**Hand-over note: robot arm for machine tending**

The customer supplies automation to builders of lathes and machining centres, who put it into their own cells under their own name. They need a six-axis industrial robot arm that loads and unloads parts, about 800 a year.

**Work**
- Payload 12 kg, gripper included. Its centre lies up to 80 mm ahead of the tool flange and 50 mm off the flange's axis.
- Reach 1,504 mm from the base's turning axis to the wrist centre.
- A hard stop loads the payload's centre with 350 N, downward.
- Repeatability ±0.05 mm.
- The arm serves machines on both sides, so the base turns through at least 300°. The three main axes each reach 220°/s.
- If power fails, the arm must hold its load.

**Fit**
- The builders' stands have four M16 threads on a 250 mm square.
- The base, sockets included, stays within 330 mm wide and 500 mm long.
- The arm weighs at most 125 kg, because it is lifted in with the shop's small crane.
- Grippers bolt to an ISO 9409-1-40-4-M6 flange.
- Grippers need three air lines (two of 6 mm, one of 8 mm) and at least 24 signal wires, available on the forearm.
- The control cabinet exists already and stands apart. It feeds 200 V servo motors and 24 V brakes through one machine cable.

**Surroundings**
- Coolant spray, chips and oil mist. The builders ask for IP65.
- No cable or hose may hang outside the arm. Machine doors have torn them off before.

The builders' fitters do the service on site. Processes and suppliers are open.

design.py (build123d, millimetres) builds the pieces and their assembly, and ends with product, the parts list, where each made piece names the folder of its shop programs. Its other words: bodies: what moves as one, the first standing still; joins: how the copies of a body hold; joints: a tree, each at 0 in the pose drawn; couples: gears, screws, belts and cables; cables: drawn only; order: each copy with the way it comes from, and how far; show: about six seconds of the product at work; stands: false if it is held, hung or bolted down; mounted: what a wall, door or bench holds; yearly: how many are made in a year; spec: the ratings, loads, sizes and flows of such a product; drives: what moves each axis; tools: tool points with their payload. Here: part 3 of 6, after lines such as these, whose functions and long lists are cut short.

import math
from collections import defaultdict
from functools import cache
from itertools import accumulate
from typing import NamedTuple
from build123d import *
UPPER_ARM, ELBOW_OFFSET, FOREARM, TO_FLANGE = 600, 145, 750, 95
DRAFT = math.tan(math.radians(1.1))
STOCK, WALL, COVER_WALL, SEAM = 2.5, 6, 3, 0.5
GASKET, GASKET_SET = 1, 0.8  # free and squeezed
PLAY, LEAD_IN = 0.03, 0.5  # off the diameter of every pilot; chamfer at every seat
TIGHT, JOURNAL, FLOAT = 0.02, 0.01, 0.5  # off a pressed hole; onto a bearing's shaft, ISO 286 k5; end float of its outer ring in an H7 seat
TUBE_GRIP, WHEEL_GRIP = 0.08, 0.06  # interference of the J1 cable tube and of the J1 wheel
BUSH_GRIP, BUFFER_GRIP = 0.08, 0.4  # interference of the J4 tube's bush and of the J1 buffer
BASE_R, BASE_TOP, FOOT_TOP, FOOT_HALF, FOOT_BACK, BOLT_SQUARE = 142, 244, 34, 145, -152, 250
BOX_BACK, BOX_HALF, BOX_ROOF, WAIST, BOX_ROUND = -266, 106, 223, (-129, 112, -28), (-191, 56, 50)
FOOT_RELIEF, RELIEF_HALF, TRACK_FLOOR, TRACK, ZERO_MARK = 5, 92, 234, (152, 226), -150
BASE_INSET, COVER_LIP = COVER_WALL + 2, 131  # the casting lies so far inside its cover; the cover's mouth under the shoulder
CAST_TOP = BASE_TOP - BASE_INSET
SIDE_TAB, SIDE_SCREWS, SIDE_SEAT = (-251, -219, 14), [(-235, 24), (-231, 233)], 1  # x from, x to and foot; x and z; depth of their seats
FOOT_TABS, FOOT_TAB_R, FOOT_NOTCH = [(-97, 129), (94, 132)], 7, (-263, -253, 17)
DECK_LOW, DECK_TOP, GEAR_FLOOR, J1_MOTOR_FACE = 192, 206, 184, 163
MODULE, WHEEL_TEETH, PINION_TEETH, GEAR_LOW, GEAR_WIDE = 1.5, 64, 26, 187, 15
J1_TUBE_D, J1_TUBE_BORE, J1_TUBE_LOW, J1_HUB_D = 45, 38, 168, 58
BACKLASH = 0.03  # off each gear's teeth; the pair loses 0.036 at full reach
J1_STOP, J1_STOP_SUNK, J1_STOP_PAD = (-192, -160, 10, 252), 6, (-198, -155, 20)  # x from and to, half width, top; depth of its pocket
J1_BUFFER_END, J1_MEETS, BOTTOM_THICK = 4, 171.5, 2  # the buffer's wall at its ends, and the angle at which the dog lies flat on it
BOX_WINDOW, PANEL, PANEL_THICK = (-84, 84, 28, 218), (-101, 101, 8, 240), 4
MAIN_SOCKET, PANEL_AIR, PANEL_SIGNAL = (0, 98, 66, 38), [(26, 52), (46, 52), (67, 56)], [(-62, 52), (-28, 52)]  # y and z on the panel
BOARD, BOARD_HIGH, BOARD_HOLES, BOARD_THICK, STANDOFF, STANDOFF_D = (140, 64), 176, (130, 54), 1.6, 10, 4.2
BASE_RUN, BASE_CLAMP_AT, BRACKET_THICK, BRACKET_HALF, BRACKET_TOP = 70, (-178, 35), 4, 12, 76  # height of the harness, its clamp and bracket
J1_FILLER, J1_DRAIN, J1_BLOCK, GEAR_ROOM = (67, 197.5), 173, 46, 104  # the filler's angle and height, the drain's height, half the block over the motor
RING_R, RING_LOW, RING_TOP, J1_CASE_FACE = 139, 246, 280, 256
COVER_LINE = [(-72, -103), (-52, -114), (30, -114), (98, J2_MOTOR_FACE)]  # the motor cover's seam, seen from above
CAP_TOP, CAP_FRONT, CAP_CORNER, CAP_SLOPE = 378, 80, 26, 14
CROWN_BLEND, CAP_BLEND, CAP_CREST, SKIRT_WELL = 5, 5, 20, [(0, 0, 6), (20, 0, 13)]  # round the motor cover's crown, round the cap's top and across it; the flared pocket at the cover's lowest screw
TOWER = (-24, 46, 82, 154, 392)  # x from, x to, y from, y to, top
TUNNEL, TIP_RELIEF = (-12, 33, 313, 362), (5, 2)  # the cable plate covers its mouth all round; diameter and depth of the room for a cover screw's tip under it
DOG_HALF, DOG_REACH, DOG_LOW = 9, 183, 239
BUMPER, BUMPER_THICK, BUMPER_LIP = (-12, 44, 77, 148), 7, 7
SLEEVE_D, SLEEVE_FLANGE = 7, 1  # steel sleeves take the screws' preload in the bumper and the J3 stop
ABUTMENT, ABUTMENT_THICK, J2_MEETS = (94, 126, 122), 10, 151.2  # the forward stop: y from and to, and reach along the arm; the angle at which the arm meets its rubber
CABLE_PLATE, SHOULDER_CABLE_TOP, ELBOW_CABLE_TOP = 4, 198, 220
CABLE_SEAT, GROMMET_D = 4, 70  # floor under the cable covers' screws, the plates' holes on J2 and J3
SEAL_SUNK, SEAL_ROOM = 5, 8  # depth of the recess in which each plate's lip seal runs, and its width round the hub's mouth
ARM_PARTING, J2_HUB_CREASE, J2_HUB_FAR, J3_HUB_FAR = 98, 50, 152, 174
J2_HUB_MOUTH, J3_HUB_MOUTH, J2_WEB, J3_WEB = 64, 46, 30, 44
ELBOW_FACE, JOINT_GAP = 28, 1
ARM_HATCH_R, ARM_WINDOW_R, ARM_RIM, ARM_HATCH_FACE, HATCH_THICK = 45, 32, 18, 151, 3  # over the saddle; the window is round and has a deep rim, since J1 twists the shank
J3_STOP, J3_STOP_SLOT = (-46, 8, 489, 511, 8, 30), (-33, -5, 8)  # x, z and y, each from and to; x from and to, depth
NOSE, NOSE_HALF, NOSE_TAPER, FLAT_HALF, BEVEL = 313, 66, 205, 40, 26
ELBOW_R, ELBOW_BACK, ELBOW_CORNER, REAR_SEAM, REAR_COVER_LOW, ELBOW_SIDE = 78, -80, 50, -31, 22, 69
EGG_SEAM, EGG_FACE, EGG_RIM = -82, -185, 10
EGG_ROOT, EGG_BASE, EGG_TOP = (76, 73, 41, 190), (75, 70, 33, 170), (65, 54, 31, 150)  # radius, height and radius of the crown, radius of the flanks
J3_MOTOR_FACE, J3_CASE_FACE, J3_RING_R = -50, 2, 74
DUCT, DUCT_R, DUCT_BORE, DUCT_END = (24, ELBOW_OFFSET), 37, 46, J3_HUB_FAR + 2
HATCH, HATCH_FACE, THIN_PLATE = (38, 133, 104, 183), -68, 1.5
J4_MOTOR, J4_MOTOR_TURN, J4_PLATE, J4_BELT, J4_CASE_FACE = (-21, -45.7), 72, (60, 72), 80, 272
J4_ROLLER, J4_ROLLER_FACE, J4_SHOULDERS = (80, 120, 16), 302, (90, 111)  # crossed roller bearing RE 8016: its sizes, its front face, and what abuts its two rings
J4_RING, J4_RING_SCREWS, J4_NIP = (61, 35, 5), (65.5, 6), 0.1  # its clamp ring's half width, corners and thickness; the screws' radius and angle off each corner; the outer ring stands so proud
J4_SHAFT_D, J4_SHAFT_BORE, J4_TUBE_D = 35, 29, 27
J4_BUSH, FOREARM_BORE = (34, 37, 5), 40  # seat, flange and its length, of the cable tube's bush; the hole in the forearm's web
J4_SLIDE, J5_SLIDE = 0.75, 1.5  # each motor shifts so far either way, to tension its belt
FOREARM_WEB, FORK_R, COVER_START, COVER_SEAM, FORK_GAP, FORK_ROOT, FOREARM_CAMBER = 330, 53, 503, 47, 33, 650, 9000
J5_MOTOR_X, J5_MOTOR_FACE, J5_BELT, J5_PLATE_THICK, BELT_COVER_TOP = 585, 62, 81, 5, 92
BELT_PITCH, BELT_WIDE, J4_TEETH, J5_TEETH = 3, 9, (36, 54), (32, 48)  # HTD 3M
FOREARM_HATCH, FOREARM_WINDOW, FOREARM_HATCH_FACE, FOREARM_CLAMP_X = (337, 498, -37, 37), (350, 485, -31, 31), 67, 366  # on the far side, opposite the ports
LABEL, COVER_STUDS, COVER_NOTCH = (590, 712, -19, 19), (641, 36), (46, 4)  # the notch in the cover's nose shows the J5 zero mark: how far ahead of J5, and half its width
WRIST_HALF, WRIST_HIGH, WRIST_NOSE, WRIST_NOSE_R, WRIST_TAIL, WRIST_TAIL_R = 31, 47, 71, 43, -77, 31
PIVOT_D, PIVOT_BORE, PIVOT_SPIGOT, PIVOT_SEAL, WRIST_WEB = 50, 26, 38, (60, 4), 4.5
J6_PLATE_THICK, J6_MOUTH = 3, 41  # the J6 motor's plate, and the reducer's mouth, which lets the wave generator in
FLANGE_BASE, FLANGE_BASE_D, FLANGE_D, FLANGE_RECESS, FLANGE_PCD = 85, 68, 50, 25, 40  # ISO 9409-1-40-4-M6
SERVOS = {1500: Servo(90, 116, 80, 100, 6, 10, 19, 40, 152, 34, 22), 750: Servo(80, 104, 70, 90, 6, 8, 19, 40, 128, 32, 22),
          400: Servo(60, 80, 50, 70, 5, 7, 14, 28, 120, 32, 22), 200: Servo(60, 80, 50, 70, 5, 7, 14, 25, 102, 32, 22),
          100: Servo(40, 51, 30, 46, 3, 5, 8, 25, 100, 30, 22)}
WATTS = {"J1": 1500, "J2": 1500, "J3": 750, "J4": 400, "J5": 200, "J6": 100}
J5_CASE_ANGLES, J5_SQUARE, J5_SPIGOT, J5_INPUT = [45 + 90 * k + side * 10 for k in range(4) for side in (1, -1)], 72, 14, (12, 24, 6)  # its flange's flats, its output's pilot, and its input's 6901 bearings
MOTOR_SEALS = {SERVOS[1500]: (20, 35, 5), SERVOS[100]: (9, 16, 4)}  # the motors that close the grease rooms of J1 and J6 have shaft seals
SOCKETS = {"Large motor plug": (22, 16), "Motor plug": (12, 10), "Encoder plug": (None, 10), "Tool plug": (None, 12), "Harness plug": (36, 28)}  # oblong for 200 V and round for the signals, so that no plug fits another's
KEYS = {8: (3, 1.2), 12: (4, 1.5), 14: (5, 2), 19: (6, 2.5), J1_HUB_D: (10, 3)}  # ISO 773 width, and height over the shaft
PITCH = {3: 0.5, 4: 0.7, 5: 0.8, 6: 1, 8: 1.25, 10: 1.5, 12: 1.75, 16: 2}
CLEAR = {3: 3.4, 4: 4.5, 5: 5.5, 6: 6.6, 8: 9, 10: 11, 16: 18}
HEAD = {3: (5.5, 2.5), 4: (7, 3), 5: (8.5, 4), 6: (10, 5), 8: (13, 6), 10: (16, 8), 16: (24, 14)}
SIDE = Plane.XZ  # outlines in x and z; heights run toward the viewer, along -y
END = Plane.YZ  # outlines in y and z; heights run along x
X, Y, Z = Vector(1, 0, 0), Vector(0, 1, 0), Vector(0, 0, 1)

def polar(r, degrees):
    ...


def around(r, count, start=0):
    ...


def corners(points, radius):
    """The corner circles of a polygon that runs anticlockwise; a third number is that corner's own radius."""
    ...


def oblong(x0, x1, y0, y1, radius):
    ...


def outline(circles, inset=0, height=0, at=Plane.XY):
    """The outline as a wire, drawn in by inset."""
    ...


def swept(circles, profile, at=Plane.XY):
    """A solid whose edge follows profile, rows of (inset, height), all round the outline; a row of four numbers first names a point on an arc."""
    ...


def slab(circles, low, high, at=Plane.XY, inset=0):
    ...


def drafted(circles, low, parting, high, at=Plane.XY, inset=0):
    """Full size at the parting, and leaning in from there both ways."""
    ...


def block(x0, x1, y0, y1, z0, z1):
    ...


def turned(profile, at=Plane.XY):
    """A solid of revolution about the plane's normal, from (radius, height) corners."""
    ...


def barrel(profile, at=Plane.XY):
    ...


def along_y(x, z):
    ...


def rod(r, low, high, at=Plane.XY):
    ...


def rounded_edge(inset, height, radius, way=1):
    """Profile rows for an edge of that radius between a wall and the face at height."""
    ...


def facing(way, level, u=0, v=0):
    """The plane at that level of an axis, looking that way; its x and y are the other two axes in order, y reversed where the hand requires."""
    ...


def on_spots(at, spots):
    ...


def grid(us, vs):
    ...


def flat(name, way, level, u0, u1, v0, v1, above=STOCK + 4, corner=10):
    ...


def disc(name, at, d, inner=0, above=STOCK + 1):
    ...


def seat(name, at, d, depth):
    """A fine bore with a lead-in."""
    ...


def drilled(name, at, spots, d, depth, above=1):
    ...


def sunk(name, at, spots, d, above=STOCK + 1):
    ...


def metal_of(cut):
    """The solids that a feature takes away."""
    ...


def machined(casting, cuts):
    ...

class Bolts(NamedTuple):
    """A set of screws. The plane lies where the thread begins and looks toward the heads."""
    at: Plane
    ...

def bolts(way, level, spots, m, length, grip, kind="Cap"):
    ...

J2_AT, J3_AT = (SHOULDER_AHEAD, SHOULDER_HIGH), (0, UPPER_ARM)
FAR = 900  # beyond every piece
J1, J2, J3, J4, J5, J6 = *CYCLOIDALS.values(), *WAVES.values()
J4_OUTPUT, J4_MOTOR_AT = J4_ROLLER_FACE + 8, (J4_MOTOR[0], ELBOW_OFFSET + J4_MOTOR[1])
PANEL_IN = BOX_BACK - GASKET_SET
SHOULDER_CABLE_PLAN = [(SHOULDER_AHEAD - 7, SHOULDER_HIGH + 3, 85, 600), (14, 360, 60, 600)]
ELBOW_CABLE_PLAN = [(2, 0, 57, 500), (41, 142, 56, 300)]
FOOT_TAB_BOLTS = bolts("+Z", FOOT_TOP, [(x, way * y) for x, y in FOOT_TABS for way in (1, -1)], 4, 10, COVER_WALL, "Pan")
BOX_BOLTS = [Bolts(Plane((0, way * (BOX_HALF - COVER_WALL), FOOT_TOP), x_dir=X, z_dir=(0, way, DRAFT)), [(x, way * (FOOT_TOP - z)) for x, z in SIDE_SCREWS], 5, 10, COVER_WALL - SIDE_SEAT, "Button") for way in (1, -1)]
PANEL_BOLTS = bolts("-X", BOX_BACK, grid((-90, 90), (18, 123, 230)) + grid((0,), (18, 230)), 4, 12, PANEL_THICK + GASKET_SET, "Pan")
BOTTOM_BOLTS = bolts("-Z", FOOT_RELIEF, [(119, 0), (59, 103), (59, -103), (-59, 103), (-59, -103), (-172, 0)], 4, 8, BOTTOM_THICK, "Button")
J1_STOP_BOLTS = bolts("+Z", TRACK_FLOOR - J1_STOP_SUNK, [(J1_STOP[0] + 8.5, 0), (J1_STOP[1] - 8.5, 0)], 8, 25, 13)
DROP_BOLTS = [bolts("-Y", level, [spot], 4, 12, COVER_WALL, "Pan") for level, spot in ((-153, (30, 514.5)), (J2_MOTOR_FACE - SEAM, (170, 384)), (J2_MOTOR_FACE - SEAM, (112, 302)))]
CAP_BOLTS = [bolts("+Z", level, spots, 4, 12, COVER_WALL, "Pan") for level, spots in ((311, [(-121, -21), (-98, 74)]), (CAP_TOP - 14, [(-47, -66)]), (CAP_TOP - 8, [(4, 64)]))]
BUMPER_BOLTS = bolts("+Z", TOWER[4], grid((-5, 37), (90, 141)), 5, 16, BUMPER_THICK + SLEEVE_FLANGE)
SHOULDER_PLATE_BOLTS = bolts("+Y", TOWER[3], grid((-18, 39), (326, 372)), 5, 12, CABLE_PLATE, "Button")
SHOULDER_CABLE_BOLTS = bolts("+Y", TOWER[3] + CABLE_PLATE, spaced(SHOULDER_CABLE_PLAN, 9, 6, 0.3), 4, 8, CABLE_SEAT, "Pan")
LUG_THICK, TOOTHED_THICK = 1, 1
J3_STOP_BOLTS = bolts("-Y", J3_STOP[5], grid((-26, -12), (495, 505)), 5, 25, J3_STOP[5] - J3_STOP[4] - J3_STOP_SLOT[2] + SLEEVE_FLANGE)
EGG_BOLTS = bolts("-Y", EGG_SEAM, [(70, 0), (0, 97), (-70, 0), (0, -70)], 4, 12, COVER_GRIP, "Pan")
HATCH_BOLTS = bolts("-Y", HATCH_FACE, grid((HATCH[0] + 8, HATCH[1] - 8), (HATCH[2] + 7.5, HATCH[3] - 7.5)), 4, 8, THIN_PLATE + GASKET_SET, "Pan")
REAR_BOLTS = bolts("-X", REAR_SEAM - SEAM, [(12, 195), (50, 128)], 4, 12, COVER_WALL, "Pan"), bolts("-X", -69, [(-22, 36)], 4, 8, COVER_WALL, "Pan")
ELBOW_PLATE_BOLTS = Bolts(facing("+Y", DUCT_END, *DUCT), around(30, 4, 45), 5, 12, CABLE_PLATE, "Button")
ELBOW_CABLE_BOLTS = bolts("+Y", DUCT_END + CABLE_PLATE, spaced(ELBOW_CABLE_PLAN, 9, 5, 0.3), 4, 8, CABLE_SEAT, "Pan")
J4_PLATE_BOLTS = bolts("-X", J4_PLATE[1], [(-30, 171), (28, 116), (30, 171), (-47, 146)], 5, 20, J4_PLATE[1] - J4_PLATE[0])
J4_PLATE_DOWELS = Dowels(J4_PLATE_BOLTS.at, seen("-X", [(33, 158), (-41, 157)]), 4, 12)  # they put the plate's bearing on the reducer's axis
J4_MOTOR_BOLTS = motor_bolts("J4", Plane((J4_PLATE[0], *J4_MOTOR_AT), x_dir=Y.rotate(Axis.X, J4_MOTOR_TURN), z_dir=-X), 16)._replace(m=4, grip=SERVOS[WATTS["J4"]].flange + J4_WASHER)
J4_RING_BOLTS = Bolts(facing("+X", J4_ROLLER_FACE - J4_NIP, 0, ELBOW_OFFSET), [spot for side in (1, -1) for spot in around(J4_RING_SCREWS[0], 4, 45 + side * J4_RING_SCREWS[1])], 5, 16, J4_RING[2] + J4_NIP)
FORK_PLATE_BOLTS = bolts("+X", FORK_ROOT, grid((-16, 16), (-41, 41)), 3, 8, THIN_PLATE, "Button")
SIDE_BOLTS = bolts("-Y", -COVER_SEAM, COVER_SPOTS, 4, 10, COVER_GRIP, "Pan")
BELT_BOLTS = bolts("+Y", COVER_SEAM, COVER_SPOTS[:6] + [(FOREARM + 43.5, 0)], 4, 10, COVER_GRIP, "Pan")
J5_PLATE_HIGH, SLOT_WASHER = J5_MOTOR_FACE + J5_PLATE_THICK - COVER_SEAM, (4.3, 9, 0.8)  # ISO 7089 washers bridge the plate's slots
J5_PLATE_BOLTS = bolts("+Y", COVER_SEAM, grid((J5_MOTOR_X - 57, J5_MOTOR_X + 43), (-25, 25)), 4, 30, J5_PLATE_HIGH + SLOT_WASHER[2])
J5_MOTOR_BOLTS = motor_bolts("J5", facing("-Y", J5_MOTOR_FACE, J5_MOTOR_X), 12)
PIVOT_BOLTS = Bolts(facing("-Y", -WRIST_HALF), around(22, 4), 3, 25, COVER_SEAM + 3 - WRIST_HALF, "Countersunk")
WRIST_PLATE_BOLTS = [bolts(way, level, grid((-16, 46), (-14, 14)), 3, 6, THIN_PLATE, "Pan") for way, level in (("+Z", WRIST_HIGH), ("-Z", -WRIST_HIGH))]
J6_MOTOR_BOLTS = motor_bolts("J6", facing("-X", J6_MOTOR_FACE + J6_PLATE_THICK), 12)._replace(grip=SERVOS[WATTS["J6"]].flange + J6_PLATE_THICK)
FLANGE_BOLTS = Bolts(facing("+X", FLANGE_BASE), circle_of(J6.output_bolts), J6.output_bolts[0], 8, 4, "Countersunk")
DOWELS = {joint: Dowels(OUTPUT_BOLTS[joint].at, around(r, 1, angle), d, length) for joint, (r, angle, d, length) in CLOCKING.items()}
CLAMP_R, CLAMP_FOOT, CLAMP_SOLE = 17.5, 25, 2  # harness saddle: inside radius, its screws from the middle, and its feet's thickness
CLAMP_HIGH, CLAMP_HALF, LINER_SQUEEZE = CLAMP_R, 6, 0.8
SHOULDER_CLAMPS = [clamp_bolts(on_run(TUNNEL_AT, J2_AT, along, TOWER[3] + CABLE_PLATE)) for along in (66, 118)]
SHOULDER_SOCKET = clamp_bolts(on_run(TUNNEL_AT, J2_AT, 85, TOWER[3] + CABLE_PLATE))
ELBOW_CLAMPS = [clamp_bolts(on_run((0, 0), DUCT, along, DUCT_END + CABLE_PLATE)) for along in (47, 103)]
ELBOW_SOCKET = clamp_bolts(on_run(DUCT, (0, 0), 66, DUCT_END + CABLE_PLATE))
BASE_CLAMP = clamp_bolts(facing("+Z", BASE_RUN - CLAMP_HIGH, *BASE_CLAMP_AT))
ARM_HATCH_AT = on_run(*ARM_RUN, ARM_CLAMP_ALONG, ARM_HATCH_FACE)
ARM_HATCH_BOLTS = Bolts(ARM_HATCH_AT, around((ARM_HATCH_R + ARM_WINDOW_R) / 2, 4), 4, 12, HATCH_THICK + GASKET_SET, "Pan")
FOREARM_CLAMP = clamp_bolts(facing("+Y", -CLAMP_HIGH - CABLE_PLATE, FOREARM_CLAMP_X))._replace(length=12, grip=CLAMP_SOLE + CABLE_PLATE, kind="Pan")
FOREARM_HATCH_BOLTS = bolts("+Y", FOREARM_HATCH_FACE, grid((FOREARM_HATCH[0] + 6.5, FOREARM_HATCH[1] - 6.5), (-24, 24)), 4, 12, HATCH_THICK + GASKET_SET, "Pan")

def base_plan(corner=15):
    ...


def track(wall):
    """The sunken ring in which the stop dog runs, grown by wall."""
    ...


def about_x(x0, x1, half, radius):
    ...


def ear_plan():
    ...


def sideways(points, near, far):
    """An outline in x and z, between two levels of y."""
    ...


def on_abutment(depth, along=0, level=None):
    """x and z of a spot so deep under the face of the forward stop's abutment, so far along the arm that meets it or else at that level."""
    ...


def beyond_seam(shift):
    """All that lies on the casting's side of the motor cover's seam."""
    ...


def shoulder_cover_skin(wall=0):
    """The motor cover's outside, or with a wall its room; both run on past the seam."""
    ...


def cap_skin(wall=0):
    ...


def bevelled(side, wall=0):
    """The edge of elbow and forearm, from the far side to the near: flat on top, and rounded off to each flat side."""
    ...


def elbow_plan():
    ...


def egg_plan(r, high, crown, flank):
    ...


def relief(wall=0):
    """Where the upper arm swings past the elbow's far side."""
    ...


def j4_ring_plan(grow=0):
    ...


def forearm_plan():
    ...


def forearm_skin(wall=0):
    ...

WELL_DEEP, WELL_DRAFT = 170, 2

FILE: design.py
def wells(sets, plan, r, reach, below=0):
    """A drafted well over each screw's seat, drawn out by reach toward the nearest edge of the plan."""
    edge, solids = outline(plan[0], at=plan[1]), []
    for screws in sets:
        for at in on_spots(screws.at.offset(screws.grip), screws.spots):
            spot = at.origin - plan[1].z_dir * plan[1].z_dir.dot(at.origin - plan[1].origin)
            outward = edge.distance_to_with_closest_points(spot)[1] - spot
            outward -= at.z_dir * outward.dot(at.z_dir)
            if reach:
                solids.append(swept([(0, 0, r), (reach, 0, r + 0.01)], [(0, -below), (-WELL_DRAFT, WELL_DEEP)], Plane(at.origin, x_dir=outward, z_dir=at.z_dir)))
            else:
                solids.append(barrel([(r, -below), (r + WELL_DRAFT, WELL_DEEP)], at))
    return solids


def bosses(sets, plan, r, tie=30, floor=COVER_WALL):
    """The wall round each well, tied to the cover's side."""
    return wells(sets, plan, r + 2.2, tie, floor)


def shelled(outside, room, sets, posts, trims=(), within=None):
    """A cover: its outside less its room, with its bosses and screw holes."""
    with BuildPart() as hollow:
        add(room)
        add(posts, mode=Mode.SUBTRACT)
    with BuildPart() as cover:
        add(outside)
        add(hollow.part, mode=Mode.SUBTRACT)
        if within:
            add(within, mode=Mode.INTERSECT)
        add([hole for screws in sets for hole in screws.rods(CLEAR[screws.m] / 2, -1, screws.grip + 1)], mode=Mode.SUBTRACT)
        for trim in trims:
            add(trim, mode=Mode.SUBTRACT)
    return cover.part


def skirt_well(wall=0, below=0):
    screws = DROP_BOLTS[2]
    return [swept(SKIRT_WELL, [(-wall, -below), (-wall - WELL_DRAFT, WELL_DEEP)], at) for at in on_spots(screws.at.offset(screws.grip), screws.spots)]


@cache
def shoulder_cover_outside():
    plan = (ear_plan(), SIDE)
    return shoulder_cover_skin() - wells(DROP_BOLTS[:1], plan, 4.6, 0) - wells(DROP_BOLTS[1:2], plan, 5.5, 40) - skirt_well()


def make_shoulder_motor_cover():
    plan = (ear_plan(), SIDE)
    posts = bosses(DROP_BOLTS[:1], plan, 4.6) + bosses(DROP_BOLTS[1:2], plan, 5.5) + skirt_well(2.2, COVER_WALL)
    return shelled(shoulder_cover_outside(), shoulder_cover_skin(COVER_WALL), DROP_BOLTS, posts, [beyond_seam(-SEAM)])


def cap_plan():
    return [(0, 0, RING_R), (1, 0, RING_R - 0.5)]


@cache
def cap_outside():
    plan = (cap_plan(), Plane.XY)
    return cap_skin() - wells(CAP_BOLTS[:1], plan, 5, 30) - wells(CAP_BOLTS[1:], plan, 5, 0)


def make_shoulder_cap():
    x0, x1, y0, _, _ = TOWER
    line = [(-170, COVER_LINE[0][1] - 1), (-74, COVER_LINE[0][1] - 1), (-53, -79), (-10, -73), (75, -23), (CAP_FRONT, -23), (CAP_FRONT, CAP_CORNER), (x1 + 10, y0), (x0, y0), (x0, 170), (-170, 170)]
    posts = bosses(CAP_BOLTS[:1], (cap_plan(), Plane.XY), 5) + bosses(CAP_BOLTS[1:], (cap_plan(), Plane.XY), 5, 0)
    return shelled(cap_outside(), cap_skin(COVER_WALL), CAP_BOLTS, posts, within=swept(corners(line, 2), [(1.6, RING_TOP + SEAM), (0.3, CAP_TOP + 5)]))


def elbow_cover_skin(wall=0):
    low, high = GASKET_SET - EGG_SEAM, -EGG_FACE - wall
    with BuildPart() as egg:
        add(Solid.make_loft([outline(egg_plan(*EGG_BASE), wall, low - wall / 3, SIDE), outline(egg_plan(*EGG_TOP), wall, high, SIDE)], True))
        fillet(egg.faces().sort_by(Axis.Y)[0].edges(), 5 - wall)
    return egg.part


@cache
def elbow_cover_outside():
    return elbow_cover_skin() - wells([EGG_BOLTS], (egg_plan(*EGG_BASE), SIDE), 4.6, 20)


def make_elbow_motor_cover():
    return shelled(elbow_cover_outside(), elbow_cover_skin(COVER_WALL), [EGG_BOLTS], bosses([EGG_BOLTS], (egg_plan(*EGG_BASE), SIDE), 4.6))


def rear_cover_skin(wall=0):
    """The elbow's tail, with draft on the faces that lie along x."""
    with BuildPart() as tail:
        add(swept(elbow_plan(), bevelled(ELBOW_SIDE, wall), SIDE))
        split(bisect_by=Plane.YZ.offset(REAR_SEAM - SEAM + wall), keep=Keep.BOTTOM)
        for way in (1, -1):
            split(bisect_by=Plane((REAR_SEAM, way * (ELBOW_SIDE - wall - 0.1), 0), z_dir=(DRAFT, -way, 0)))
        add(relief(wall).rotate(Axis((REAR_SEAM, ELBOW_FACE, 0), Z), 1), mode=Mode.SUBTRACT)
    return tail.part


def rear_cover_plan():
    return oblong(-ELBOW_SIDE, ELBOW_SIDE, -FAR, ELBOW_OFFSET + NOSE_HALF, 30), END


@cache
def rear_cover_outside():
    return rear_cover_skin() - wells(REAR_BOLTS[:1], rear_cover_plan(), 5, 40) - wells(REAR_BOLTS[1:], rear_cover_plan(), 5, 0)


def make_elbow_rear_cover():
    line = [(-90, REAR_COVER_LOW), (9, REAR_COVER_LOW), (9, 77), (90, 77), (90, 230), (-90, 230)]
    posts = bosses(REAR_BOLTS[:1], rear_cover_plan(), 5, 40) + bosses(REAR_BOLTS[1:], rear_cover_plan(), 5, 0)
    trims = [rod(J3_RING_R + 1.5, -FAR, FAR, along_y(0, 0)), swept(egg_plan(*EGG_ROOT), [(-1.5, 34), (-0.6, -EGG_SEAM)], SIDE)]
    return shelled(rear_cover_outside(), rear_cover_skin(COVER_WALL), REAR_BOLTS, posts, trims, swept(corners(line, 1.5), [(SEAM, ELBOW_BACK - 5), (SEAM + 0.8, REAR_SEAM)], END))


def cable_cover_skin(plan, plate, top, wall=0):
    """A lid with a broad bevel, whose rim wraps the edge of its plate."""
    return swept(plan, [(wall, wall - plate - SEAM), (wall + 0.5, 12 - top + 0.4 * wall), (12 + 0.4 * wall, wall - top)], SIDE)


@cache
def shoulder_cable_cover_outside():
    return cable_cover_skin(SHOULDER_CABLE_PLAN, TOWER[3], SHOULDER_CABLE_TOP) - wells([SHOULDER_CABLE_BOLTS], (SHOULDER_CABLE_PLAN, SIDE), 4.8, 0)


def make_shoulder_cable_cover():
    return shelled(shoulder_cable_cover_outside(), cable_cover_skin(SHOULDER_CABLE_PLAN, TOWER[3], SHOULDER_CABLE_TOP, COVER_WALL), [SHOULDER_CABLE_BOLTS], bosses([SHOULDER_CABLE_BOLTS], (SHOULDER_CABLE_PLAN, SIDE), 4.8, floor=CABLE_SEAT))


@cache
def elbow_cable_cover_outside():
    return cable_cover_skin(ELBOW_CABLE_PLAN, DUCT_END, ELBOW_CABLE_TOP) - wells([ELBOW_CABLE_BOLTS], (ELBOW_CABLE_PLAN, SIDE), 4.8, 0)


def make_elbow_cable_cover():
    return shelled(elbow_cable_cover_outside(), cable_cover_skin(ELBOW_CABLE_PLAN, DUCT_END, ELBOW_CABLE_TOP, COVER_WALL), [ELBOW_CABLE_BOLTS], bosses([ELBOW_CABLE_BOLTS], (ELBOW_CABLE_PLAN, SIDE), 4.8, floor=CABLE_SEAT))


def past_cover_start(skin, way, wall):
    """What lies ahead of the long covers' drafted rear wall and outside their seam, on the near (-1) or far side."""
    seam = way * (COVER_SEAM + GASKET_SET - wall / 3)
    with BuildPart() as part:
        add(skin)
        split(bisect_by=Plane((0, seam, 0), z_dir=(0, way, 0)))
        split(bisect_by=Plane((COVER_START + 1.5 + wall, seam, 0), z_dir=(1, -way * DRAFT, 0)))
    return part.part


@cache
def side_cover_outside():
    stud_x, stud_z = COVER_STUDS
    with BuildPart() as outside:
        add(past_cover_start(forearm_skin(), -1, 0))
        add([barrel([(4.8, NOSE_HALF - 9), (4.5, NOSE_HALF + 2)], facing("-Y", 0, stud_x, z)) for z in (-stud_z, stud_z)])
        add([rod(1.5, NOSE_HALF - 1, NOSE_HALF + 3, facing("-Y", 0, stud_x, z)) for z in (-stud_z, stud_z)], mode=Mode.SUBTRACT)
        add(slab(oblong(*LABEL, 2), NOSE_HALF - 0.5, NOSE_HALF + 1, SIDE), mode=Mode.SUBTRACT)
        add(drafted(about_x(FOREARM + COVER_NOTCH[0], FOREARM + FORK_R, COVER_NOTCH[1], 1), COVER_SEAM, NOSE_HALF, NOSE_HALF, SIDE), mode=Mode.SUBTRACT)
        add(wells([SIDE_BOLTS], (forearm_plan(), SIDE), 4.6, 0), mode=Mode.SUBTRACT)
    return outside.part


def make_forearm_cover():
    return shelled(side_cover_outside(), past_cover_start(forearm_skin(COVER_WALL), -1, COVER_WALL), [SIDE_BOLTS], bosses([SIDE_BOLTS], (forearm_plan(), SIDE), 4.6))


def belt_cover_skin(wall=0):
    """Deeper than the near cover, to clear the J5 belt."""
    profile = [(5.3 + wall, 4 - COVER_SEAM), (5.8 + wall, 12 - BELT_COVER_TOP + 0.4 * wall), (18 + 0.4 * wall, wall - BELT_COVER_TOP)]
    return past_cover_start(swept(forearm_plan(), profile, SIDE), 1, wall)


@cache
def belt_cover_outside():
    return belt_cover_skin() - wells([BELT_BOLTS], (forearm_plan(), SIDE), 4.3, 20)


def make_belt_cover():
    return shelled(belt_cover_outside(), belt_cover_skin(COVER_WALL), [BELT_BOLTS], bosses([BELT_BOLTS], (forearm_plan(), SIDE), 4.3))


def base_cover_skin(wall=0):
    """The shroud over the base's drum and box; it runs down to the foot of its side tabs."""
    low, top = SIDE_TAB[2] - wall, BASE_TOP - wall
    with BuildPart() as skin:
        add(swept(base_plan(), [(wall + (low - FOOT_TOP) * DRAFT, low), *rounded_edge(wall + (top - FOOT_TOP) * DRAFT, top, 2 - wall / 3)]))
        add(track(wall), mode=Mode.SUBTRACT)
    return skin.part


def base_cover_pins():
    """Seats and holes of the side screws, and the way to the J1 grease filler."""
    seat_level, head = COVER_WALL - SIDE_SEAT, 5.5
    pins = [barrel([(CLEAR[5] / 2, -1), (CLEAR[5] / 2 + 0.1, seat_level), (head, seat_level), (head + 3, 70)], at) for screws in BOX_BOLTS for at in on_spots(screws.at, screws.spots)]
    filler = polar(BASE_R - BASE_INSET, J1_FILLER[0])
    return pins + [barrel([(7, filler.Y - 8), (8.5, filler.Y + 50)], along_y(filler.X, J1_FILLER[1]))]


@cache
def base_cover_outside():
    low, top = SIDE_TAB[2], FOOT_TOP + COVER_WALL
    mark = Plane.XY.rotated((0, 0, ZERO_MARK))
    with BuildPart() as outside:
        add(base_cover_skin())
        split(bisect_by=Plane((BOX_BACK + SEAM, 0, low), z_dir=(1, 0, -DRAFT / 2)))
        add([drafted([(x, y, FOOT_TAB_R), (0.8 * x, 0.8 * y, 3 * FOOT_TAB_R)], low, low, top, inset=(low - top) * DRAFT) for x, y in FOOT_TAB_BOLTS.spots])
        add(swept(about_x(RING_R, TRACK[0] + 3, 1.5, 1), [(0, CAST_TOP - 2), (-0.3, BASE_TOP + 1)], mark), mode=Mode.SUBTRACT)  # it shows the zero mark
    return outside.part


def make_base_cover():
    x0, x1, low = SIDE_TAB
    tabs = slab(corners([(x0 + 0.5, low), (x1 - 0.5, low), (x1, FOOT_TOP + 6), (x0, FOOT_TOP + 6)], 3), -FAR, FAR, SIDE)
    with BuildPart() as cover:
        add(base_cover_outside())
        add(base_cover_skin(COVER_WALL), mode=Mode.SUBTRACT)
        add(block(-FAR, FAR, -FAR, FAR, 0, FOOT_TOP) - tabs, mode=Mode.SUBTRACT)
        add([barrel([(COVER_LIP + 0.2, CAST_TOP), (COVER_LIP, BASE_TOP + 1)]), drafted(about_x(*J1_STOP_PAD, 4), BOX_ROOF, BOX_ROOF, TRACK_FLOOR + 1, inset=-1.5)], mode=Mode.SUBTRACT)
        add(FOOT_TAB_BOLTS.rods(CLEAR[4] / 2, -1, COVER_WALL + 1) + base_cover_pins(), mode=Mode.SUBTRACT)
    return cover.part


def make_j1_buffer():
    """A sleeve round the stop, whose flanks lie flat against the arriving dog."""
    x0, x1, _, top = J1_STOP
    lean = math.radians(180 - J1_MEETS)
    half = lambda x: -x * math.tan(lean) - DOG_HALF / math.cos(lean)
    rear, front = x0 - J1_BUFFER_END, x1 + J1_BUFFER_END
    with BuildPart() as buffer:
        add(slab(corners([(rear, -half(rear)), (front, -half(front)), (front, half(front)), (rear, half(rear))], 4), TRACK_FLOOR, top))
        add(slab(j1_stop_plan(), TRACK_FLOOR, top, inset=BUFFER_GRIP / 2), mode=Mode.SUBTRACT)
    return buffer.part


def make_j2_bumper():
    """Its plate takes the arm's rear pad; its tongue lies on the abutment, and takes the front pad."""
    x0, x1, y0, _ = BUMPER
    top, (near, far, reach) = TOWER[4], ABUTMENT
    under, over = on_abutment(0, level=top), on_abutment(-BUMPER_THICK, level=top + BUMPER_THICK - 1)
    tongue = [(x1 - 6, top), under, on_abutment(0, reach), on_abutment(-BUMPER_THICK, reach), over, (x1 - 6, over[1])]
    with BuildPart() as bumper:
        add(swept(oblong(*BUMPER, 3), [(0, top), *rounded_edge(0, top + BUMPER_THICK, 1)]))
        add(slab(oblong(x0 + 4, x1 - 4, y0, TOWER[2] - SEAM, 1), top - BUMPER_LIP, top))
        add(sideways(tongue, near, far))
        add(BUMPER_BOLTS.rods(SLEEVE_D / 2 - 0.1, -1, BUMPER_THICK + 1), mode=Mode.SUBTRACT)
    return bumper.part


# ================================================================ plates and gaskets
def plate(at, shape, thick, sets=(), windows=(), tapped_sets=(), holes=()):
    """Sheet that rises from a plane; shape and windows are outlines, holes are (u, v, diameter)."""
    wire = lambda circles: outline(circles) if isinstance(circles, list) else circles
    with BuildPart() as sheet:
        with BuildSketch(at):
            add(Face(wire(shape)))
            for window in windows:
                add(Face(wire(window)), mode=Mode.SUBTRACT)
            for u, v, d in holes:
                with Locations((u, v)):
                    Circle(d / 2, mode=Mode.SUBTRACT)
        extrude(amount=thick)
        bores = [hole for screws in sets for hole in screws.rods(CLEAR[screws.m] / 2, -20, 20)] + [hole for screws in tapped_sets for hole in screws.rods(screws.m / 2, -20, 20)]
        if bores:
            add(bores, mode=Mode.SUBTRACT)
    return sheet.part


BOARD_SPOTS = grid((-BOARD_HOLES[0] / 2, BOARD_HOLES[0] / 2), (-BOARD_HOLES[1] / 2, BOARD_HOLES[1] / 2))
PANEL_OUT = PANEL_IN - PANEL_THICK
BOARD_AT = Plane((PANEL_OUT + STANDOFF, 0, BOARD_HIGH), x_dir=Y, z_dir=X)
BOARD_BOLTS = Bolts(BOARD_AT, BOARD_SPOTS, 3, 6, BOARD_THICK, "Pan")
SOCKET_BOLTS = bolts("-X", PANEL_OUT, grid((-40, 40), (MAIN_SOCKET[1] - 16, MAIN_SOCKET[1] + 16)), 4, 8, 4, "Pan")
AIR_THREADS, SIGNAL_THREAD = (10, 10, 12), 20  # all of 1 mm pitch
BRACKET_BOLTS = bolts("-X", PANEL_IN, grid((-6, 6), (BRACKET_TOP - 8,)), 4, 8, PANEL_THICK, "Pan")
PANEL_EARTH = bolts("+X", PANEL_IN, [(60, 104), (-60, 104), (74, 104)], 4, 6, TOOTHED_THICK + LUG_THICK, "Pan")


def panel_threads():
    """(y, z, diameter) of the threads for fittings and sockets."""
    return [(*spot, d) for spot, d in zip(PANEL_AIR, AIR_THREADS)] + [(*spot, SIGNAL_THREAD) for spot in PANEL_SIGNAL]


def make_connector_panel():
    y, z, wide, high = MAIN_SOCKET
    holes = [(u, v, d + 0.3) for u, v, d in panel_threads()] + [(u, v + BOARD_HIGH, STANDOFF_D) for u, v in BOARD_SPOTS]
    return plate(END.offset(PANEL_OUT), oblong(*PANEL, 6), PANEL_THICK, [PANEL_BOLTS, BRACKET_BOLTS], [oblong(y - wide / 2, y + wide / 2, z - high / 2, z + high / 2, 3)], [SOCKET_BOLTS, PANEL_EARTH], holes)


BRACKET_BEND, BRACKET_LOW = PANEL_IN + 2 * BRACKET_THICK, BASE_RUN - CLAMP_HIGH - BRACKET_THICK  # where the shelf begins, and its underside


def bracket_shelf(start):
    """The harness bracket's flat part, from x = start to the clamp."""
    (x, y), half = BASE_CLAMP_AT, CLAMP_FOOT + 7
    with BuildPart() as shelf:
        with BuildSketch(Plane.XY.offset(BRACKET_LOW)) as plan:
            Polygon((start, -BRACKET_HALF), (x - 20, -BRACKET_HALF), (x + 9, y - half), (x + 9, y + half), (x - 9, y + half), (x - 32, BRACKET_HALF), (start, BRACKET_HALF), align=None)
            fillet(plan.vertices().filter_by_position(Axis.X, start + 1, 0), 4)
        extrude(amount=BRACKET_THICK)
    return shelf.part


def make_harness_bracket():
    """Bent up to a foot on the panel, with an inside radius of its thickness."""
    centre = BRACKET_LOW + 2 * BRACKET_THICK
    with BuildPart() as bracket:
        add(bracket_shelf(BRACKET_BEND))
        add(Solid.revolve(bracket.faces().sort_by(Axis.X)[0], 90, Axis((BRACKET_BEND, 0, centre), Y)))
        add(block(PANEL_IN, PANEL_IN + BRACKET_THICK, -BRACKET_HALF, BRACKET_HALF, centre, BRACKET_TOP))
        add(BRACKET_BOLTS.rods(2, -6, 1) + BASE_CLAMP.rods(2, -6, 1), mode=Mode.SUBTRACT)
    return bracket.part


def lip_seal(at, plate_face, hub_face, mouth):
    """Keeps water out of a hub: its V opens outward, so that a jet presses the lip on. It is drawn as it lies on the recess's floor; free, it is 1 higher."""
    r, high = mouth + 0.5, plate_face - hub_face + SEAL_SUNK
    section = [(r, 0), (r + 4, 0), (r + 4, 2.5), (r + 1.8, 3), (r + 5, high), (r + 3.6, high), (r, 3.8)]
    return solid_of([turned(section, facing("-Y", plate_face, *at))])


def make_j2_lip_seal():
    return lip_seal(J2_AT, TOWER[3], J2_HUB_FAR, J2_HUB_MOUTH)


def make_j3_lip_seal():
    return lip_seal((0, 0), DUCT_END, J3_HUB_FAR, J3_HUB_MOUTH)


def make_panel_gasket():
    return plate(END.offset(BOX_BACK - GASKET), oblong(*PANEL, 6), GASKET, [PANEL_BOLTS], [oblong(*BOX_WINDOW, 12)])


def make_bottom_plate():
    plan = corners([(127, -30), (127, 30), (88, 88), (88, 112), (-88, 112), (-88, 88), (-140, 74), (-181, 24), (-181, -24), (-140, -74), (-88, -88), (-88, -112), (88, -112), (88, -88)], 5)
    return plate(Plane.XY.offset(FOOT_RELIEF - BOTTOM_THICK), plan, BOTTOM_THICK, [BOTTOM_BOLTS])


def make_shoulder_cable_plate():
    return plate(SIDE.offset(-TOWER[3] - CABLE_PLATE), outline(SHOULDER_CABLE_PLAN, COVER_WALL + 0.8), CABLE_PLATE, [SHOULDER_PLATE_BOLTS], [oblong(*TUNNEL[:2], TUNNEL[2] + 1, TUNNEL[3] + 4, 10)], [SHOULDER_CABLE_BOLTS, SHOULDER_SOCKET, *SHOULDER_CLAMPS], [(*J2_AT, GROMMET_D)])


def make_elbow_cable_plate():
    return plate(SIDE.offset(-DUCT_END - CABLE_PLATE), outline(ELBOW_CABLE_PLAN, COVER_WALL + 0.8), CABLE_PLATE, [ELBOW_PLATE_BOLTS], [], [ELBOW_CABLE_BOLTS, ELBOW_SOCKET, *ELBOW_CLAMPS], [(0, 0, GROMMET_D), (*DUCT, DUCT_BORE + 2)])


def make_hatch():
    return plate(SIDE.offset(GASKET_SET - HATCH_FACE), oblong(*HATCH, 4), THIN_PLATE, [HATCH_BOLTS])


def make_hatch_gasket():
    return plate(SIDE.offset(-HATCH_FACE), oblong(*HATCH, 4), GASKET, [HATCH_BOLTS], [oblong(HATCH[0] + 15, HATCH[1] - 15, HATCH[2] + 6, HATCH[3] - 6, 8)])


def make_arm_hatch():
    return plate(ARM_HATCH_AT.offset(GASKET_SET), Wire.make_circle(ARM_HATCH_R), HATCH_THICK, [ARM_HATCH_BOLTS])


def make_arm_hatch_gasket():
    return plate(ARM_HATCH_AT, Wire.make_circle(ARM_HATCH_R), GASKET, [ARM_HATCH_BOLTS], holes=[(0, 0, 2 * ARM_WINDOW_R)])


def make_forearm_hatch():
    return plate(FOREARM_HATCH_BOLTS.at.offset(GASKET_SET), oblong(*FOREARM_HATCH, 6), HATCH_THICK, [FOREARM_HATCH_BOLTS])


def make_forearm_hatch_gasket():
    return plate(FOREARM_HATCH_BOLTS.at, oblong(*FOREARM_HATCH, 6), GASKET, [FOREARM_HATCH_BOLTS], [oblong(*FOREARM_WINDOW, 8)])


def make_saddle_plate():
    """It bridges the two posts under the forearm's saddle, between which a key reaches the J4 screws."""
    return plate(FOREARM_CLAMP.at, about_x(-CLAMP_HALF - 1, CLAMP_HALF + 1, CLAMP_FOOT + 5, 3), CABLE_PLATE, [FOREARM_CLAMP])


def make_elbow_gasket():
    return plate(SIDE.offset(-EGG_SEAM), outline(egg_plan(*EGG_BASE), 0.5), GASKET, [EGG_BOLTS], [outline(egg_plan(*EGG_BASE), EGG_RIM)])

def cheek_gasket(screws, clear=()):
    """Under one of the forearm's long covers."""
    low = -screws.at.origin.Y - GASKET * (screws is BELT_BOLTS)
    with BuildPart() as gasket:
        add(slab(forearm_plan(), low, low + GASKET, SIDE, 6))
        split(bisect_by=Plane.YZ.offset(COVER_START + 1.5))
        add(slab(forearm_plan(), -60, 60, SIDE, 16.5) & block(COVER_START + 9, FAR, -FAR, FAR, -FAR, FAR), mode=Mode.SUBTRACT)
        add([*screws.rods(CLEAR[4] / 2, -5, 5), *clear], mode=Mode.SUBTRACT)
    return gasket.part


def make_forearm_gasket():
    return cheek_gasket(SIDE_BOLTS)


def make_belt_gasket():
    half = J5_SQUARE / 2 + SEAM
    return cheek_gasket(BELT_BOLTS, [rod(J5.steps[2][0] + SEAM, 0, 60, along_y(FOREARM, 0)) & block(FOREARM - half, FOREARM + half, 0, 60, -half, half)])


def make_j4_bearing_ring():
    """It clamps the outer ring of the J4 bearing."""
    return plate(END.offset(J4_ROLLER_FACE), oblong(*j4_ring_plan()), J4_RING[2], [J4_RING_BOLTS], holes=[(0, ELBOW_OFFSET, J4_SHOULDERS[1])])


def make_fork_plate():
    return plate(END.offset(FORK_ROOT), oblong(1 - FORK_GAP, FORK_GAP - 1, -47, 47, 5), THIN_PLATE, [FORK_PLATE_BOLTS])


def make_wrist_plate():
    return plate(Plane.XY.offset(WRIST_HIGH), oblong(-22, 52, -23, 23, 4), THIN_PLATE, WRIST_PLATE_BOLTS[:1])


# ================================================================ milled pieces
J5_PLATE = (-J5_MOTOR_FACE - J5_PLATE_THICK, -COVER_SEAM)  # its two faces, as heights toward the viewer


def j5_plate_plan():
    return oblong(J5_MOTOR_X - 66, J5_MOTOR_X + 52, -32, 32, 5)


def j5_plate_cuts():
    """A bridge that lifts the motor to the belt, with slots for its tension."""
    half, middle = J5_PLATE_HIGH / 2, COVER_SEAM + J5_PLATE_HIGH / 2
    slots = [flat("slot", way, middle + over, x - J5_SLIDE - 2.3, x + J5_SLIDE + 2.3, z - 2.3, z + 2.3, half + 1, 2) for x, z in J5_PLATE_BOLTS.spots for way, over in (("-Y", 0.5), ("+Y", -0.5))]
    return [flat("room for the motor", "-Y", J5_MOTOR_FACE, J5_MOTOR_X - 48, J5_MOTOR_X + 35, -46, 46, J5_MOTOR_FACE - COVER_SEAM + 1), *slots,
            seat("motor pilot", J5_MOTOR_BOLTS.at, SERVOS[WATTS["J5"]].pilot, J5_PLATE_THICK + 0.5), J5_MOTOR_BOLTS.taps("motor screws")]


def make_j5_motor_plate():
    return machined(slab(j5_plate_plan(), *J5_PLATE, SIDE), j5_plate_cuts())


def j4_plate_plan():
    return corners([(-58, 77), (-2, 61.5), (17, 99), (39, 110), (39, 178), (-37, 178), (-58, 140)], 6)


def j4_plate_cuts():
    front, rear, axis = facing("+X", J4_PLATE[1], 0, ELBOW_OFFSET), facing("-X", J4_PLATE[0], 0, ELBOW_OFFSET), facing("-X", J4_PLATE[0], *J4_MOTOR_AT)
    thick = J4_PLATE[1] - J4_PLATE[0]
    return [seat("bearing seat", front, 47, 7 + FLOAT), seat("bush seat", rear, J4_BUSH[0], thick - 6),
            disc("room for the motor's pilot", axis.offset(-3.5), SERVOS[WATTS["J4"]].pilot + 2 * J4_SLIDE + 0.5, above=4), disc("pulley hole", axis.offset(-thick - 1), 40, above=thick),
            J4_MOTOR_BOLTS.taps("motor screws"), J4_PLATE_BOLTS.holes("plate screws"), J4_PLATE_DOWELS._replace(spots=J4_PLATE_DOWELS.spots[:1]).holes("dowel", thick + 1), J4_PLATE_DOWELS.slot("dowel")]


def make_j4_motor_plate():
    return machined(slab(j4_plate_plan(), *J4_PLATE, END), j4_plate_cuts())


def j1_stop_plan():
    return about_x(J1_STOP[0] + 0.1, J1_STOP[1] - 0.1, J1_STOP[2] - 0.1, 4)


def j1_stop_cuts():
    screws = J1_STOP_BOLTS
    return [sunk("counterbores", screws.at.offset(screws.grip), screws.spots, 14, J1_STOP[3] - screws.at.origin.Z - screws.grip), screws.holes("screw holes")]


def make_j1_stop():
    return machined(slab(j1_stop_plan(), TRACK_FLOOR - J1_STOP_SUNK, J1_STOP[3]), j1_stop_cuts())


def j3_stop_plan():
    return oblong(*J3_STOP[:4], 2)


def j3_stop_cuts():
    x0, x1, z0, z1, near, _ = J3_STOP
    a, b, deep = J3_STOP_SLOT
    spots = [(x + side, z) for x in ((x0 + a) / 2, (x1 + b) / 2) for side in (-2.5, 2.5) for z in (z0 + 6, z1 - 6)]
    sleeves = drilled("sleeve holes", facing("-Y", near + deep), J3_STOP_BOLTS.spots, SLEEVE_D + 0.1, J3_STOP_BOLTS.grip)
    return [flat("screw slot", "-Y", near + deep, a, b, z0 - 12, z1 + 12, deep + 1, 5), sleeves, drilled("relief holes", facing("-Y", near), spots, 2.5, 12)]


def make_j3_stop():
    return machined(slab(j3_stop_plan(), -J3_STOP[5], -J3_STOP[4], SIDE), j3_stop_cuts())


# ================================================================ turned pieces, each about its own z
def eased(profile, *which):
    """A profile with a lead-in chamfer at the corners named."""
    out = []
    for k, point in enumerate(profile):
        here = Vector(*point)
        out += [tuple(here + (Vector(*profile[(k + n) % len(profile)]) - here).normalized() * LEAD_IN)[:2] for n in (-1, 1)] if k in which else [point]
    return out


def revolved(profile, cuts=()):
    with BuildPart() as piece:
        with BuildSketch(Plane.XZ):
            Polygon(*profile, align=None)
        revolve(axis=Axis.Z)
        if cuts:
            add(list(cuts), mode=Mode.SUBTRACT)
    return piece.part


def key(d, low, high):
    """A parallel key on the shaft's +x side."""
    wide, over = KEYS[d]
    return block(0, d / 2 + over, -wide / 2, wide / 2, low, high)


def keyway(d, low, high):
    wide, over = KEYS[d]
    return block(0, d / 2 + over + 0.3, -wide / 2, wide / 2, low, high)


def radial(angle, z):
    """The plane on the axis whose normal is the radius at that angle."""
    return Plane((0, 0, z), x_dir=Z, z_dir=polar(1, angle))


J1_TUBE_SEAT = J1_CASE_FACE + J1.back + 1.5


def j1_tube_profile():
    r, bore, top = J1_TUBE_D / 2, J1_TUBE_BORE / 2, RING_TOP + 2
    return eased([(bore, J1_TUBE_LOW), (r, J1_TUBE_LOW), (r, J1_TUBE_SEAT - 4), (r + 2.5, J1_TUBE_SEAT - 4), (r + 2.5, J1_TUBE_SEAT), (r + TUBE_GRIP / 2, J1_TUBE_SEAT), (r + TUBE_GRIP / 2, top), (bore, top)], 0, 1, 6, 7)


def make_j1_cable_tube():
    return revolved(j1_tube_profile())


def gear_outline(teeth):
    """Involute teeth of 20 degrees, one of them on +x."""
    pitch = MODULE * teeth / 2
    base, root, tip = pitch * math.cos(math.radians(20)), pitch - 1.25 * MODULE, pitch + MODULE
    involute = lambda r: math.degrees(math.tan(a := math.acos(min(1, base / r))) - a)
    half = lambda r: 90 / teeth - math.degrees(BACKLASH / 2 / pitch) + involute(pitch) - involute(r)
    edges = []
    for k in range(teeth):
        middle, after = 360 * k / teeth, 360 * (k + 1) / teeth
        rise, fall = ([polar(r, middle + side * half(r)) for r in (root, (root + pitch) / 2, pitch, (pitch + tip) / 2, tip)] for side in (-1, 1))
        edges += [Edge.make_spline(rise), Edge.make_line(rise[-1], fall[-1]), Edge.make_spline(fall[::-1]), Edge.make_line(fall[0], polar(root, after - half(root)))]
    return Wire(edges)


def wheel_profile():
    bore, tip = (J1_HUB_D - WHEEL_GRIP) / 2, MODULE * (WHEEL_TEETH / 2 + 1)
    return eased([(bore, 0), (tip, 0), (tip, GEAR_WIDE), (bore, GEAR_WIDE)], 0, 3)


PINION_LOW, PINION_HUB, PINION_SCREW = 6, 34, 13  # above the motor's face, but for the hub's diameter


def pinion_profile():
    bore, tip, low = SERVOS[WATTS["J1"]].shaft / 2, MODULE * (PINION_TEETH / 2 + 1), GEAR_LOW - J1_MOTOR_FACE - 1
    return eased([(bore, PINION_LOW), (PINION_HUB / 2, PINION_LOW), (PINION_HUB / 2, low), (tip, low), (tip, low + GEAR_WIDE + 2), (bore, low + GEAR_WIDE + 2)], 0, 1, 5)


def toothed(profile, teeth, turn, cuts):
    with BuildPart() as gear:
        add(revolved(profile, cuts))
        add(Solid.extrude(Face(gear_outline(teeth)).rotate(Axis.Z, turn).translate((0, 0, -1)), Z * 60), mode=Mode.INTERSECT)
    return gear.part


def make_j1_wheel():
    return toothed(wheel_profile(), WHEEL_TEETH, 0, [keyway(J1_HUB_D, -1, 60)])


def make_j1_pinion():
    return toothed(pinion_profile(), PINION_TEETH, 180 / PINION_TEETH, [keyway(SERVOS[WATTS["J1"]].shaft, -1, 60), rod(2.5, 0, 30, radial(90, PINION_SCREW))])


PULLEY_WIDE, WAVE_HUB, FLAT_DEEP = BELT_WIDE + 3, 34, 0.8
J4_HUB_END = J4_OUTPUT - J4.cup_end - WAVE_HUB
J4_SET_SCREWS = (J4_BELT, J4_HUB_END + 5)


def j4_shaft_profile():
    r, bore, start, collar, end = J4_SHAFT_D / 2, J4_SHAFT_BORE / 2, J4_PLATE[1] - 7, J4_BELT + PULLEY_WIDE / 2, J4_HUB_END + WAVE_HUB + 2
    return eased([(bore, start), (r + JOURNAL / 2, start), (r + JOURNAL / 2, collar), (r + 1.5, collar), (r + 1.5, J4_HUB_END), (r, J4_HUB_END), (r, end), (bore, end)], 0, 1, 6, 7)


def make_j4_drive_shaft():
    return revolved(j4_shaft_profile(), [block(J4_SHAFT_D / 2 - FLAT_DEEP, 30, -15, 15, z - 3, z + 3) for z in J4_SET_SCREWS])


J4_TUBE_START = J4_PLATE[0] - 1.5


def make_j4_cable_tube():
    r = J4_TUBE_D / 2
    return revolved([(r - 1, J4_TUBE_START), (r, J4_TUBE_START), (r, J4_OUTPUT), (r - 1, J4_OUTPUT)])


def j4_bush_profile():
    """It carries the cable tube's free end clear of the drive shaft, and its bevelled lip keeps the leads off the tube's turning mouth."""
    across, flange, long = J4_BUSH
    lip, bore, r, face = J4_TUBE_D / 2 - 1.5, J4_TUBE_D / 2 + 0.15, (across + BUSH_GRIP) / 2, J4_PLATE[0]
    start, mouth, end = face - long, J4_TUBE_START - SEAM, face + 3.5
    return eased([(lip + 1.5, start), (flange / 2, start), (flange / 2, face), (r, face), (r, end), (bore, end), (bore, mouth), (lip, mouth), (lip, start + 1.5)], 4, 5)


def make_j4_tube_bush():
    return revolved(j4_bush_profile())


def j6_plate_profile():
    bore, r, spigot, top = SERVOS[WATTS["J6"]].pilot / 2, J6.steps[-1][0], (J6_MOUTH - PLAY) / 2, J6_PLATE_THICK + 2
    return eased([(bore, 0), (r, 0), (r, J6_PLATE_THICK), (spigot, J6_PLATE_THICK), (spigot, top), (bore, top)], 0, 4)


def make_j6_motor_plate():
    """It centres the motor in the reducer's mouth; both its faces are bedded in liquid gasket."""
    return revolved(j6_plate_profile(), pegs(J6_MOTOR_BOLTS.spots, CLEAR[J6_MOTOR_BOLTS.m] / 2, 0, J6_PLATE_THICK))


def pivot_profile():
    bore, r, spigot, long = PIVOT_BORE / 2, (PIVOT_D + JOURNAL) / 2, (PIVOT_SPIGOT - PLAY) / 2, COVER_SEAM - WRIST_HALF
    return eased([(bore, -4), (spigot, -4), (spigot, 0), (r, 0), (r, long), (PIVOT_D / 2 + 2.5, long), (PIVOT_D / 2 + 2.5, long + 3), (bore, long + 3)], 0, 1, 3, 7)


def countersunk(screws):
    top, sink = screws.grip, (SUNK_HEAD - CLEAR[3]) / 2
    return [barrel([(CLEAR[3] / 2, -1), (CLEAR[3] / 2, top - sink), (SUNK_HEAD / 2, top)], at) for at in on_spots(Plane.XY, screws.spots)]


def make_wrist_pivot():
    return revolved(pivot_profile(), countersunk(PIVOT_BOLTS))


FLANGE_HIGH, FLANGE_SPIGOT, SUNK_HEAD = TO_FLANGE - FLANGE_BASE, 20, 6.72


def flange_profile():
    spigot, base, r, recess = (FLANGE_SPIGOT - PLAY) / 2, FLANGE_BASE_D / 2, FLANGE_D / 2, FLANGE_RECESS / 2
    return eased([(0, -2), (spigot, -2), (spigot, 0), (base, 0), (base, FLANGE_BOLTS.grip), (r, FLANGE_BOLTS.grip), (r, FLANGE_HIGH), (recess, FLANGE_HIGH), (recess, FLANGE_HIGH - 6), (0, FLANGE_HIGH - 6)], 1, 4, 6, 7)


def make_tool_flange():
    tool = [rod(3, -1, 20, at) for at in on_spots(Plane.XY, around(FLANGE_PCD / 2, 4, 45) + [(0, FLANGE_PCD / 2)])]  # four M6 and the 6 H7 pin hole
    return revolved(flange_profile(), countersunk(FLANGE_BOLTS) + tool + metal_of(DOWELS["J6"]._replace(at=Plane.XY).slot("dowel")))


def make_relay_board():
    wide, high = BOARD
    return plate(Plane.XY, oblong(-wide / 2, wide / 2, -high / 2, high / 2, 3), BOARD_THICK, holes=[(*spot, 3.2) for spot in BOARD_SPOTS])


# ================================================================ bought units, each about its own z
def solid_of(solids, cuts=()):
    with BuildPart() as piece:
        add(list(solids))
        if cuts:
            add(list(cuts), mode=Mode.SUBTRACT)
    return piece.part


def ring(inner, outer, low, high):
    return turned([(inner, low), (outer, low), (outer, high), (inner, high)])


def prism(sides, across, low, high, turn=0):
    points = [(*spot, low) for spot in around(across / 2 / math.cos(math.pi / sides), sides, turn + 180 / sides)]
    return Solid.extrude(Face(Wire.make_polygon(points)), Z * (high - low))


def pegs(spots, r, low, high):
    return [rod(r, low, high, at) for at in on_spots(Plane.XY, spots)]


def threads(spots, m, start, end):
    return [{"male": False, "d": m, "pitch": PITCH[m], "from": [*spot, start], "to": [*spot, end]} for spot in spots]


def cross_thread(m, start, end, z):
    return [{"male": False, "d": m, "pitch": PITCH[m], "from": [start, 0, z], "to": [end, 0, z]}]


class Layout(NamedTuple):
    """A servo's inside; z = 0 is its flange's face, and the shaft points up."""
    flat: float
    journal: float
    race: int
    wide: int
    drum: int
    stator_end: int
    brake_end: int
    nose: int  # the front bearing's outer face
    sockets: tuple  # power and encoder


def layout(servo):
    """The wrist's motor has its sockets on two sides of its stator housing, where they lie under the wrist plates."""
    flat, brake_end = (servo.pcd - HEAD[servo.screw][0]) / 2 - 0.7, servo.encoder - servo.length
    places = ((1, -16), (-1, -16)) if servo is SERVOS[WATTS["J6"]] else ((1, brake_end + servo.brake / 2), (1, brake_end - servo.encoder / 2))
    return Layout(flat, servo.shaft / 2 + 0.5, round(0.23 * servo.square), round(0.12 * servo.square), round(0.26 * servo.square), brake_end + servo.brake, brake_end,
                  2 - MOTOR_SEALS[servo][2] if servo in MOTOR_SEALS else -1, tuple(Plane((side * flat, 0, z), x_dir=Z, z_dir=X * side) for side, z in places))


def plugs_of(servo):
    return "Large motor plug" if servo.shaft == 19 else "Motor plug", "Encoder plug"


def socket(plug, at=Plane.XY):
    """The keyed socket that this plug latches over."""
    long, wide = SOCKETS[plug]
    half = wide / 2
    body = block(-long / 2, long / 2, -half, half, -6, 4) if long else rod(half, -6, 4)
    barb = Solid.extrude(Face(Wire.make_polygon([(-1.5, 1 - half, 4), (-1.5, -half, 4), (-1.5, -half - 0.5, 2), (-1.5, 1 - half, 2)])), X * 3)
    return at * (body - block(-1, 1, half - 1.5, half, 0, 4) + barb)


def sockets_between(servo, low, high):
    return [socket(plug, at) for plug, at in zip(plugs_of(servo), layout(servo).sockets) if low < at.origin.Z < high]


def make_servo_housing(servo):
    s, half = layout(servo), servo.square / 2
    flange = block(-half, half, -half, half, -servo.flange, 0) & rod(servo.corner / 2, -servo.flange, 0)
    pilot = turned(eased([(0, 0), ((servo.pilot - PLAY) / 2, 0), ((servo.pilot - PLAY) / 2, 2.5), (0, 2.5)], 2))
    front, rear, mouth = s.nose - s.wide, s.stator_end + 1 + s.wide, MOTOR_SEALS[servo][1] / 2 if servo in MOTOR_SEALS else s.journal + 0.04
    room = barrel([(s.journal + 0.04, s.stator_end), (s.journal + 0.04, s.stator_end + 1), (s.race, s.stator_end + 1), (s.race, rear), (s.flat - 2, rear), (s.flat - 2, front - 2), (s.race, front - 2), (s.race, s.nose), (mouth, s.nose), (mouth, 3)])
    return solid_of([flange, pilot, prism(8, 2 * s.flat, s.stator_end, 0), *sockets_between(servo, s.stator_end, 0)], [room, *pegs(around(servo.pcd / 2, 4, 45), CLEAR[servo.screw] / 2, -servo.flange, 0)])


def make_servo_stator(servo):
    s = layout(servo)
    low, high, bore, r = s.stator_end + s.wide + 2, s.nose - s.wide - 3, s.drum + 0.5, s.flat - 2
    return revolved([(bore + 1, low), (r - 1, low), (r - 1, low + 4), (r, low + 4), (r, high - 4), (r - 1, high - 4), (r - 1, high), (bore + 1, high), (bore + 1, high - 4), (bore, high - 4), (bore, low + 4), (bore + 1, low + 4)])


def make_servo_bearing(servo):
    s = layout(servo)
    return revolved([(s.journal + 0.02, 0), (s.race, 0), (s.race, s.wide), (s.journal + 0.02, s.wide)])


def make_servo_rotor(servo):
    """Shaft and key, magnet drum, brake disc and code disc."""
    s, r = layout(servo), servo.shaft / 2
    low, high, brake, code = s.stator_end + s.wide + 1.05, s.nose - s.wide - 0.05, s.stator_end - 5, s.brake_end - 6
    profile = [(s.drum - 2, code - 1), (s.drum - 2, code), (3, code), (3, s.brake_end + 2), (s.journal - 1, s.brake_end + 2), (s.journal - 1, brake - 3), (s.drum + 3, brake - 3), (s.drum + 3, brake), (s.journal, brake),
               (s.journal, low), (s.journal + 1.5, low), (s.journal + 1.5, low + 5), (s.drum, low + 5), (s.drum, high - 7), (s.journal + 1.5, high - 7), (s.journal + 1.5, high), (s.journal, high), (s.journal, 3), (r, 3), (r, servo.reach - LEAD_IN), (r - LEAD_IN, servo.reach)]
    return solid_of([barrel(profile), key(servo.shaft, 10, servo.reach - 2)], [rod(3, servo.reach - 17, servo.reach)] if servo.shaft == 19 else [])


def make_servo_brake(servo):
    s = layout(servo)
    room = barrel([(s.journal, s.brake_end), (s.journal, s.stator_end - 8.3), (s.drum + 3.5, s.stator_end - 8.3), (s.drum + 3.5, s.stator_end - 4.7), (s.journal + 1, s.stator_end - 4.7), (s.journal + 1, s.stator_end)])
    return solid_of([prism(8, 2 * s.flat, s.brake_end, s.stator_end), *sockets_between(servo, s.brake_end, s.stator_end)], [room])
